**Rack mount kit for narrow desktop units, with a cable tie bar**

**Who and why**
- Server-room technicians who put a KVM switch or video splitter, made for a desk, into a 19-inch rack.
- The cables behind it must not hang from its plugs.

**Must fit**
- Rack: EIA-310, one unit. Panel 482.6 mm wide, 43.65 mm high at most; outer holes 31.75 mm apart, hole columns 465.1 ±1.6 mm; 450 mm clear between posts. M5 fixings; some sites use their own M6.
- Housing: 220 mm wide, front flush with the panel. Each side has four M4 threads, 6 mm deep, on an 18 mm square centred 33 mm behind the front, at mid-height.
- The bar goes on the rear posts, within one rack unit.

**Loads**
- Unit: 2 kg, 160 mm deep. Its rear may droop 1 mm.
- A 100 N push anywhere on the unit's front or back leaves no set.
- Cables: 2 kg at mid-bar, sag up to 2 mm. A 50 N tug straight back leaves no set.

**Use**
- At least 16 tie points, for ties up to 7.6 mm wide.
- One technician with a screwdriver. A unit can be swapped from the front while the cables stay tied.
- Unit and kit are earthed to the rack without a separate lead, at 0.1 ohm or less.
- Dry indoor rooms; black.

**Business**
- 2,000 kits a year.
- Works cost up to €9, packed.
- Up to 0.65 kg with fixings, in our stock carton, 290 mm long inside.
- Made in our sheet-metal shop. No dies or moulds will be bought for this job.

## Design

**What the loads ask**

The housing leaves (450 − 220) / 2 = 115 mm to bridge on each side. Its weight acts about 80 mm behind the panel, so each side takes 10 N × 80 mm = 800 Nmm of twist. A push on the unit bends the same legs front to back. The bar spans 465 mm, but the carton takes only 290 mm.

**Bridging from the housing to the posts**

1. **The unit sits in the middle, between two identical ears.** Setting it against one post would need a short ear and a long one. The long one would bridge 230 mm. Two identical ears need only one cutting program and one bend setting, which serves the cost limit.

2. **Each ear is a plain L.** The long leg is 131.3 mm, half of 482.6 − 220. The short leg is 48 mm and lies against the housing. All holes are symmetric about mid-height, so one ear turned over serves the other side.

3. **The ears are 2.5 mm S235.**
   - Twist over 110 mm of free leg is 800 × 110 / (80,000 × 218) = 0.005 rad, or 0.8 mm at the housing's rear. In 2 mm sheet it would be 1.6 mm.
   - For the push, I give one ear the whole 100 N. Both ends are held against tilting, so the lever is half of 120 mm. Across the slots 30.1 mm of width remains: 100 × 60 / 31.4 = 191 MPa, below the steel's yield of 235 MPa. In 2 mm sheet it would be 299 MPa.
   - Aluminium of 2.5 mm would droop about 2.5 mm. Thicker aluminium could pass, but it costs more.
   - Steel of 3 mm in all four pieces would bring the kit to about 0.74 kg.

4. **The rack slots are 12 × 6.7 mm.** They pass an M6 screw when coated and leave an M5 screw about 3.5 mm of sideways play each way. The strip between slot and edge is 2.5 mm, one sheet thickness.

5. **The ear is 43.5 mm high.** A 70 µm powder coat brings it to 43.64 mm.

**A 483 mm bar in a 290 mm carton**

6. **The bar is two identical rails, 257.5 mm long, that overlap by 32.4 mm.** A butt joint with a separate strap would add a piece and two more screws. A joggled overlap would keep the webs in one plane but needs a joggle tool. I lay one flat web on the other and accept a 2 mm step.

7. **Each rail is a channel, 27.5 × 7 mm.** A flat strip of the same 2 mm sheet would see 50 × 465 / 4 = 5,800 Nmm from the tug, or 317 MPa even without holes. The walls make most of the bar over ten times stiffer in that direction.

8. **The ends are stepped so that one rail, turned half round, fits the other.** The near wall stops at 224.6 mm, the short tab at 239 mm, and the far wall with its half of the web runs full length. This leaves 0.5 mm between the wall ends. The short tab's edge stays 1 mm clear of the other rail's bend.

9. **Two M3 screws join the rails, one from each side.**
   - Each rail has a tapped collar and a countersunk hole, 17 mm apart along the bar and 10 mm across it.
   - One rail's collar, 5 mm across and 0.5 mm high, nests in the other's countersink with 0.15 mm of play all round. A pan-head screw clamps that lap. A countersunk screw centres the other.
   - The cables' weight gives 20 × 465 / 4 = 2,330 Nmm. Over 19.7 mm between screws that is 118 N each, or 23 MPa in an M3.
   - The collar raises the thread from 2 to 2.5 mm, five pitches.
   - The countersink is 1.35 mm deep. In 2 mm sheet it leaves 0.65 mm; in 1.5 mm sheet almost nothing.

10. **An open slot at each end takes one rack screw on the centre line.** It is 13 mm deep; at 12.5 mm, M6 screws would miss the narrowest rack by about 0.2 mm. On the middle hole of a rack unit, the 27.5 mm bar stays inside that unit. The technician hooks one end under a started screw, then puts the second screw through the other end.

11. **Eleven 8.5 mm tie holes per rail, at 19 mm pitch, give 22.**

**Earthing through paint**

12. The coat is masked on the last 18 mm of each ear and rail where it meets the post, and on 9 mm circles under two of the unit screws on each ear. Toothed washers bite into the circles. Threads and countersinks stay bare, so the countersunk screw joins the two rails.

**Making 4,000 of each piece without a die**

- **Ear:** laser-cut, because a punch would bulge the 2.5 mm strips beside the slots. One brake bend, with an inside radius of one thickness. The nearest holes are well clear of the bend.
- **Rail:** turret-punched, because the same machine forms and taps the collar. Two brake bends follow. The countersunk edge is only 2 mm from a bend, so that hole is drilled after folding, in a jig located on the collar.
- **Both:** tumbled, degreased, masked and powder coated black.
- **Bought screws, 16:**
  - Eight M4 × 8, which enter the housing by 5 mm of its 6 mm.
  - Six M5 × 12, which leave about 9 mm for post and nut.
  - Two M3 × 5, one pan head and one countersunk. Their tips stand out by 5 − 0.4 − 4 = 0.6 mm and 5 − 4.5 = 0.5 mm. Screws 8 mm long would stand out 3.6 and 3.5 mm, and could scratch a hand that ties cables.
  - All but the countersunk one carry toothed washers.

**Fitting at the rack**

1. Screw an ear to each side of the housing, square them on a table and tighten.
2. Hold the unit in the rack, start the lower screws, then the upper; centre and tighten.
3. Lay the rails together, start both M3 screws and tighten the countersunk one first.
4. Fix the bar to the rear posts.
5. Plug in the cables and tie them, with enough slack behind the unit to draw it out by its 160 mm depth and reach the plugs.

**Check against the brief**

- Panel width and holes: met, 482.6 mm; slots on 465.1 × 31.75 mm.
- Panel height: met at nominal size only, 43.64 mm with a 70 µm coat. A laser cut varies by more than the 0.01 mm left, so the ear must be drawn lower by the cutting tolerance before release. Above 75 µm it passes 43.65 mm, so coated ears are gauged.
- Hole columns ±1.6 mm: met by the ears and the bar, with M5 or M6. The narrowest rack has 463.5 mm; the bar's coated slots let M6 screws come as close as 482.6 − 2 × (13 − 0.07 − 3) = 462.7 mm.
- Housing interface: met, 220 mm between the ears; 4.5 mm holes for M4 on an 18 mm square, centred 33 mm behind the front.
- Bar within one unit: met, 27.5 mm before coating.
- Droop: met by calculation, 0.8 mm. It grows with depth squared, so a 2 kg unit 180 mm deep would pass 1 mm.
- 100 N push: met by calculation, 191 MPa. A centred shove of 250 N reaches yield at the slots.
- Cable sag: met by calculation. Splice play gives 0.15 / 19.7 × 465 / 4 = 0.9 mm, or about 1.1 mm when coated; bending adds under 0.1 mm.
- 50 N tug: to be tested. The splice is the weak place.
- Tie points: met, 22, for 7.6 mm ties.
- Swap from the front: met if the cables have enough slack to draw the unit forward and unplug it; four screws, and the bar stays. Without slack, the plugs are pulled from behind first, which misses the need; so fitting step 5 must go into the kit's instructions.
- Earth bond: to be tested.
- Dry rooms, black: met by the coated ears and rails. The screws are zinc-plated, not black; they must be bought in black unless the buyer, still to be asked, agrees to bright ones.
- Mass: met, about 0.58 kg.
- Carton: met, longest piece 257.5 mm.
- Cost: not costed; the packed works cost has to be worked out against the €9 before release. Two shapes, plain steel, no strap and no die serve it.

Accepted weak spot: the 2 mm step tilts the bar a quarter of a degree at the posts.

Still open: the collar is only 1.65 mm from its tab's edge, under one sheet thickness, so forming it may bulge the edge. Either the collar moves inward, with its matching hole, or trial pieces must show a sound edge.

design.py (build123d, millimetres) builds the pieces and their assembly, and ends with product, the parts list, where each made piece names the folder of its shop programs. Its other words: order: each copy with the way it comes from, and how far; stands: false if it is held, hung or bolted down; mounted: what a wall, door or bench holds; beside: lies by the product; part_of: the larger machine; carries: the load of its use; yearly: how many are made in a year; spec: the ratings, loads, sizes and flows of such a product; tools: tool points with their payload.

FILE: design.py
"""19-inch rack mount kit, as unpacked: two 1U ears, the two halves of a cable tie bar, and their screws."""
from math import cos, radians, sin

from build123d import *


# 19-inch rack, EIA-310
PANEL_W = 482.6
PANEL_H = 43.5  # 1U: 43.65 at most with the coat
RACK_PITCH_X = 465.1
RACK_PITCH_Z = 31.75
RACK_SLOT_W = 6.7  # passes an M5 or M6 rack screw when coated
RACK_INSET = (PANEL_W - RACK_PITCH_X) / 2

# Ear: the long leg bolts to the front post, the short leg to the side of the unit
UNIT_W = 220  # the housing between the ears, up to 2 kg and 160 deep
EAR_T = 2.5
EAR_BEND_R = 2.5
EAR_LONG = (PANEL_W - UNIT_W) / 2
EAR_SHORT = 48
EAR_CORNER_R = 2.5
EAR_SLOT_L = 12
EAR_SLOT_X = EAR_LONG - RACK_INSET
UNIT_HOLE_D = 4.5  # M4 clearance
UNIT_HOLE_PITCH = 18
UNIT_HOLES_Y = 33  # middle of the four holes, behind the front face

# Rail: two of them, end to end, make a tie bar of the panel's width for the rear posts
RAIL_T = 2
RAIL_BEND_R = 1.6
RAIL_L = 257.5
RAIL_W = 27.5
RAIL_H = 7
RAIL_CORNER_R = 1
WEB_HALF = RAIL_W / 2 - RAIL_T - RAIL_BEND_R
FORK_DEPTH = 13  # open slot for the rack screw, over the EIA-310 hole column
TIE_HOLE_D = 8.5
TIE_HOLE_X = 22.5
TIE_PITCH = 19
TIE_COUNT = 11

# Splice: one rail is turned half round and laid in the other, web on web, with each hole over the other's collar.
# The outer rail's collar nests in the inner rail's countersink and takes a pan-head screw from the channel side;
# a countersunk screw from the flat side centres and clamps the other lap. The two webs lie one sheet apart.
SPLICE_PITCH_X = 17
SPLICE_Y = 5
SPLICE_HOLE_D = 3.6  # M3 clearance
SPLICE_SINK_D = 6.3  # ISO 15065 for M3, in the underside
SPLICE_HOLE_X = (PANEL_W + SPLICE_PITCH_X) / 2
COLLAR_X = (PANEL_W - SPLICE_PITCH_X) / 2
COLLAR_THREAD = 3  # M3 x 0.5 in an extruded collar, thread
COLLAR_H = 0.5
WALL_GAP = 0.5  # between the short wall and the other rail's long wall
SHORT_WALL_END = PANEL_W - RAIL_L - WALL_GAP
SHORT_TAB_END = 239
SHORT_TAB_Y = RAIL_T / 2 - WEB_HALF  # its edge lies clear of the wall's bend
LONG_TAB_Y = 0  # its edge lies on the middle line

# Earth lands are masked against the powder, and bond the unit and the bar to the posts
POST_LAND_L = 18  # the end of each ear and rail, on the face that meets the post
WASHER_LAND_D = 9  # under the toothed washers of two unit screws, inside the ear

# The kit's sixteen stock screws; cage nuts belong to the rack
# Pan heads with captive toothed washers: thread, length, head diameter and height, washer diameter and thickness
UNIT_SCREW = (4, 8, 8, 3.1, 8, 0.5)
RACK_SCREW = (5, 12, 9.5, 3.7, 10, 0.6)
SPLICE_SCREW = (COLLAR_THREAD, 5, 5.6, 2.4, 6, 0.4)
SUNK_SCREW = (COLLAR_THREAD, 5, 5.5, 1.65)  # countersunk, without a washer

EAR_SPACING = 100.5
RAIL_ANGLE = -43.5
RAIL_PLACES = [(-170, -61), (-73.5, -26.5)]
SCREW_ROW_Y = 53
UNIT_SCREW_X, RACK_SCREW_X = range(-180, -100, 10), range(30, 102, 12)
SPLICE_SCREW_X, SUNK_SCREW_X = 102, 112
SCREW_TILT = 12

DOWNWARD = (Align.CENTER, Align.CENTER, Align.MAX)


def make_ear():
    """Origin: the outside corner of the bend, at mid-height. One ear turned over serves the other side."""
    with BuildPart() as ear:
        with BuildSketch() as section:
            Rectangle(EAR_LONG, EAR_SHORT, align=Align.MIN)
            with Locations((EAR_T, EAR_T)):
                Rectangle(EAR_LONG, EAR_SHORT, align=Align.MIN, mode=Mode.SUBTRACT)
            fillet(section.vertices().sort_by_distance((EAR_T, EAR_T, 0))[0], EAR_BEND_R)
            fillet(section.vertices().sort_by_distance((0, 0, 0))[0], EAR_BEND_R + EAR_T)
        extrude(amount=PANEL_H / 2, both=True)
        long_end = ear.edges().filter_by(Axis.Y).group_by(Axis.X)[-1]
        short_end = ear.edges().filter_by(Axis.X).group_by(Axis.Y)[-1]
        fillet(long_end + short_end, EAR_CORNER_R)

        # Rack slots
        with BuildSketch(Plane.XZ):
            with Locations((EAR_SLOT_X, 0)), GridLocations(0, RACK_PITCH_Z, 1, 2):
                SlotOverall(EAR_SLOT_L, RACK_SLOT_W)
        extrude(amount=-EAR_T, mode=Mode.SUBTRACT)

        # Holes for the unit's screws
        with BuildSketch(Plane.YZ):
            with Locations((UNIT_HOLES_Y, 0)), GridLocations(UNIT_HOLE_PITCH, UNIT_HOLE_PITCH, 2, 2):
                Circle(UNIT_HOLE_D / 2)
        extrude(amount=EAR_T, mode=Mode.SUBTRACT)
    return ear.part


def make_rail():
    """Origin: the middle of the web's underside, at the rack end."""
    with BuildPart() as rail:
        with BuildSketch(Plane.YZ) as section:
            Rectangle(RAIL_W, RAIL_H, align=(Align.CENTER, Align.MIN))
            with Locations((0, RAIL_T)):
                Rectangle(RAIL_W - 2 * RAIL_T, RAIL_H, align=(Align.CENTER, Align.MIN), mode=Mode.SUBTRACT)
            fillet(section.vertices().group_by(Axis.Y)[1], RAIL_BEND_R)
            fillet(section.vertices().group_by(Axis.Y)[0], RAIL_BEND_R + RAIL_T)
        extrude(amount=RAIL_L)

        # Stepped end: the near wall stops first, then the short tab
        with BuildSketch():
            with Locations((SHORT_WALL_END, SHORT_TAB_Y), (SHORT_TAB_END, LONG_TAB_Y)):
                RectangleRounded(RAIL_L, RAIL_W, RAIL_CORNER_R, align=(Align.MIN, Align.MAX))
        extrude(amount=RAIL_H, mode=Mode.SUBTRACT)

        # Tapped collar
        with BuildSketch(Plane.XY.offset(RAIL_T)):
            with Locations((COLLAR_X, -SPLICE_Y)):
                Circle((COLLAR_THREAD + RAIL_T) / 2)
        extrude(amount=COLLAR_H)

        # Rack slot, tie holes and the collar's thread
        with BuildSketch():
            SlotOverall(2 * FORK_DEPTH, RACK_SLOT_W)
            with Locations((TIE_HOLE_X, 0)), GridLocations(TIE_PITCH, 0, TIE_COUNT, 1, align=Align.MIN):
                Circle(TIE_HOLE_D / 2)
            with Locations((COLLAR_X, -SPLICE_Y)):
                Circle(COLLAR_THREAD / 2)
        extrude(amount=RAIL_H, mode=Mode.SUBTRACT)

        # Splice hole
        with Locations(Location((SPLICE_HOLE_X, SPLICE_Y, 0), (180, 0, 0))):
            CounterSinkHole(SPLICE_HOLE_D / 2, SPLICE_SINK_D / 2, counter_sink_angle=90)

        # Corners of the walls, the tabs and the slot's mouth
        wall_corners = rail.edges().filter_by(Axis.Y).group_by(Axis.Z)[-1]
        web_corners = [rail.edges().filter_by(Axis.Z).sort_by_distance((x, y, 0))[0]
                       for x, y in ((SHORT_TAB_END, SHORT_TAB_Y), (RAIL_L, LONG_TAB_Y),
                                    (0, RACK_SLOT_W / 2), (0, -RACK_SLOT_W / 2))]
        fillet([*wall_corners, *web_corners], RAIL_CORNER_R)
    return rail.part


def cross_recess(thread, top):
    with BuildPart() as recess:
        with BuildSketch(Plane.XY.offset(top)):
            Rectangle(thread, thread / 5)
            Rectangle(thread / 5, thread)
        extrude(amount=-thread / 3)
    return recess.part


def make_pan_screw(thread, length, head_d, head_h, washer_d, washer_t):
    """Origin: under the head."""
    with BuildPart() as screw:
        with BuildSketch():
            Circle(head_d / 2)
        extrude(amount=head_h)
        fillet(screw.edges().sort_by(Axis.Z)[-1], head_h / 2)
        Cylinder(washer_d / 2, washer_t, align=DOWNWARD)
        Cylinder(thread / 2, length, align=DOWNWARD)
        add(cross_recess(thread, head_h), mode=Mode.SUBTRACT)
    return screw.part


def make_sunk_screw(thread, length, head_d, head_h):
    """Origin: the top of the head."""
    cone_h = (head_d - thread) / 2
    with BuildPart() as screw:
        Cylinder(head_d / 2, head_h - cone_h, align=DOWNWARD)
        with Locations((0, 0, cone_h - head_h)):
            Cone(thread / 2, head_d / 2, cone_h, align=DOWNWARD)
        Cylinder(thread / 2, length, align=DOWNWARD)
        add(cross_recess(thread, 0), mode=Mode.SUBTRACT)
    return screw.part


def lying(screw, x):
    """The place of a screw that lies on the floor, on its rim and its tip."""
    tipped = Rot(90 - SCREW_TILT, 0, 0)
    return Pos(x, SCREW_ROW_Y, -(tipped * screw).bounding_box().min.Z) * tipped


def stock_screw(kind, thread, length, *_):
    return {"bought": f"M{thread} x {length} {kind}", "material": "steel", "finish": "zinc steel"}


if __name__ == "__main__":
    ear, rail = make_ear(), make_rail()
    unit_screw, rack_screw = make_pan_screw(*UNIT_SCREW), make_pan_screw(*RACK_SCREW)
    splice_screw, sunk_screw = make_pan_screw(*SPLICE_SCREW), make_sunk_screw(*SUNK_SCREW)
    assembly = Compound(children=[
        Location((-EAR_SPACING, 0, PANEL_H / 2), (0, 180, 0)) * ear,  # Ear-1
        Location((0, 0, PANEL_H / 2)) * ear,  # Ear-2
        *[Location(place, RAIL_ANGLE) * rail for place in RAIL_PLACES],  # Rail
        *[lying(unit_screw, x) * unit_screw for x in UNIT_SCREW_X],  # Unit screw
        *[lying(rack_screw, x) * rack_screw for x in RACK_SCREW_X],  # Rack screw
        lying(splice_screw, SPLICE_SCREW_X) * splice_screw,  # Splice screw-1
        lying(sunk_screw, SUNK_SCREW_X) * sunk_screw,  # Countersunk splice screw-1
    ])

PAN_HEAD = "pan head screw with captive toothed washer, DIN 6900-4"
screws = [*[f"Unit screw-{i + 1}" for i in range(len(UNIT_SCREW_X))],
          *[f"Rack screw-{i + 1}" for i in range(len(RACK_SCREW_X))], "Splice screw-1", "Countersunk splice screw-1"]

product = {
    "name": "19-inch rack mount kit: 1U ears and cable tie bar",
    "yearly": 2000,
    "pieces": {
        "Ear": {"folder": "ear", "material": "mild steel S235", "finish": "black paint"},
        "Rail": {"folder": "rail", "material": "mild steel S235", "finish": "black paint"},
        "Unit screw": stock_screw(PAN_HEAD, *UNIT_SCREW),
        "Rack screw": stock_screw(PAN_HEAD, *RACK_SCREW),
        "Splice screw": stock_screw(PAN_HEAD, *SPLICE_SCREW),
        "Countersunk splice screw": stock_screw("countersunk cross-recess screw, ISO 7046", *SUNK_SCREW),
    },
    # This lays the kit out. At the rack the ears go on the unit and the unit on the front posts;
    # the rails are screwed end to end and go on the rear posts
    "order": [{"put": ["Ear-1"]},
              {"put": ["Ear-2"], "from": [0, 0, 1], "travel": 50},
              {"put": ["Rail-1", "Rail-2"], "from": [0, 0, 1], "travel": 50},
              {"put": screws, "from": [0, 0, 1], "travel": 50}],
    "beside": screws,
    # The pieces lie loose and apart. In service a post holds each ear and rail, at its slots only
    "stands": False,
    "mounted": ["Ear-1", "Ear-2", "Rail-1", "Rail-2"],
    "part_of": "19-inch rack",
    # A unit of 2 kg on the ears; 2 kg of cables on the bar, which in service is spliced and stands on edge
    "carries": [{"on": ["Ear-1", "Ear-2"], "newtons": 20},
                {"on": ["Rail-1", "Rail-2"], "newtons": 20,
                 "way": [sin(radians(RAIL_ANGLE)), -cos(radians(RAIL_ANGLE)), 0]}],
    "spec": {
        # The two ears meet the rack's holes when the unit holds them UNIT_W apart
        "mates": [["Ear-1", "rack 19 1U"]],
        # The unit is gripped, and comes out with both ears once four loose rack screws are undone
        "swap": {"pull": [0, -1, 0], "grip": "Ear-1", "tools": True},
        "rated_kg": 2,
        "grams": 580,
    },
}
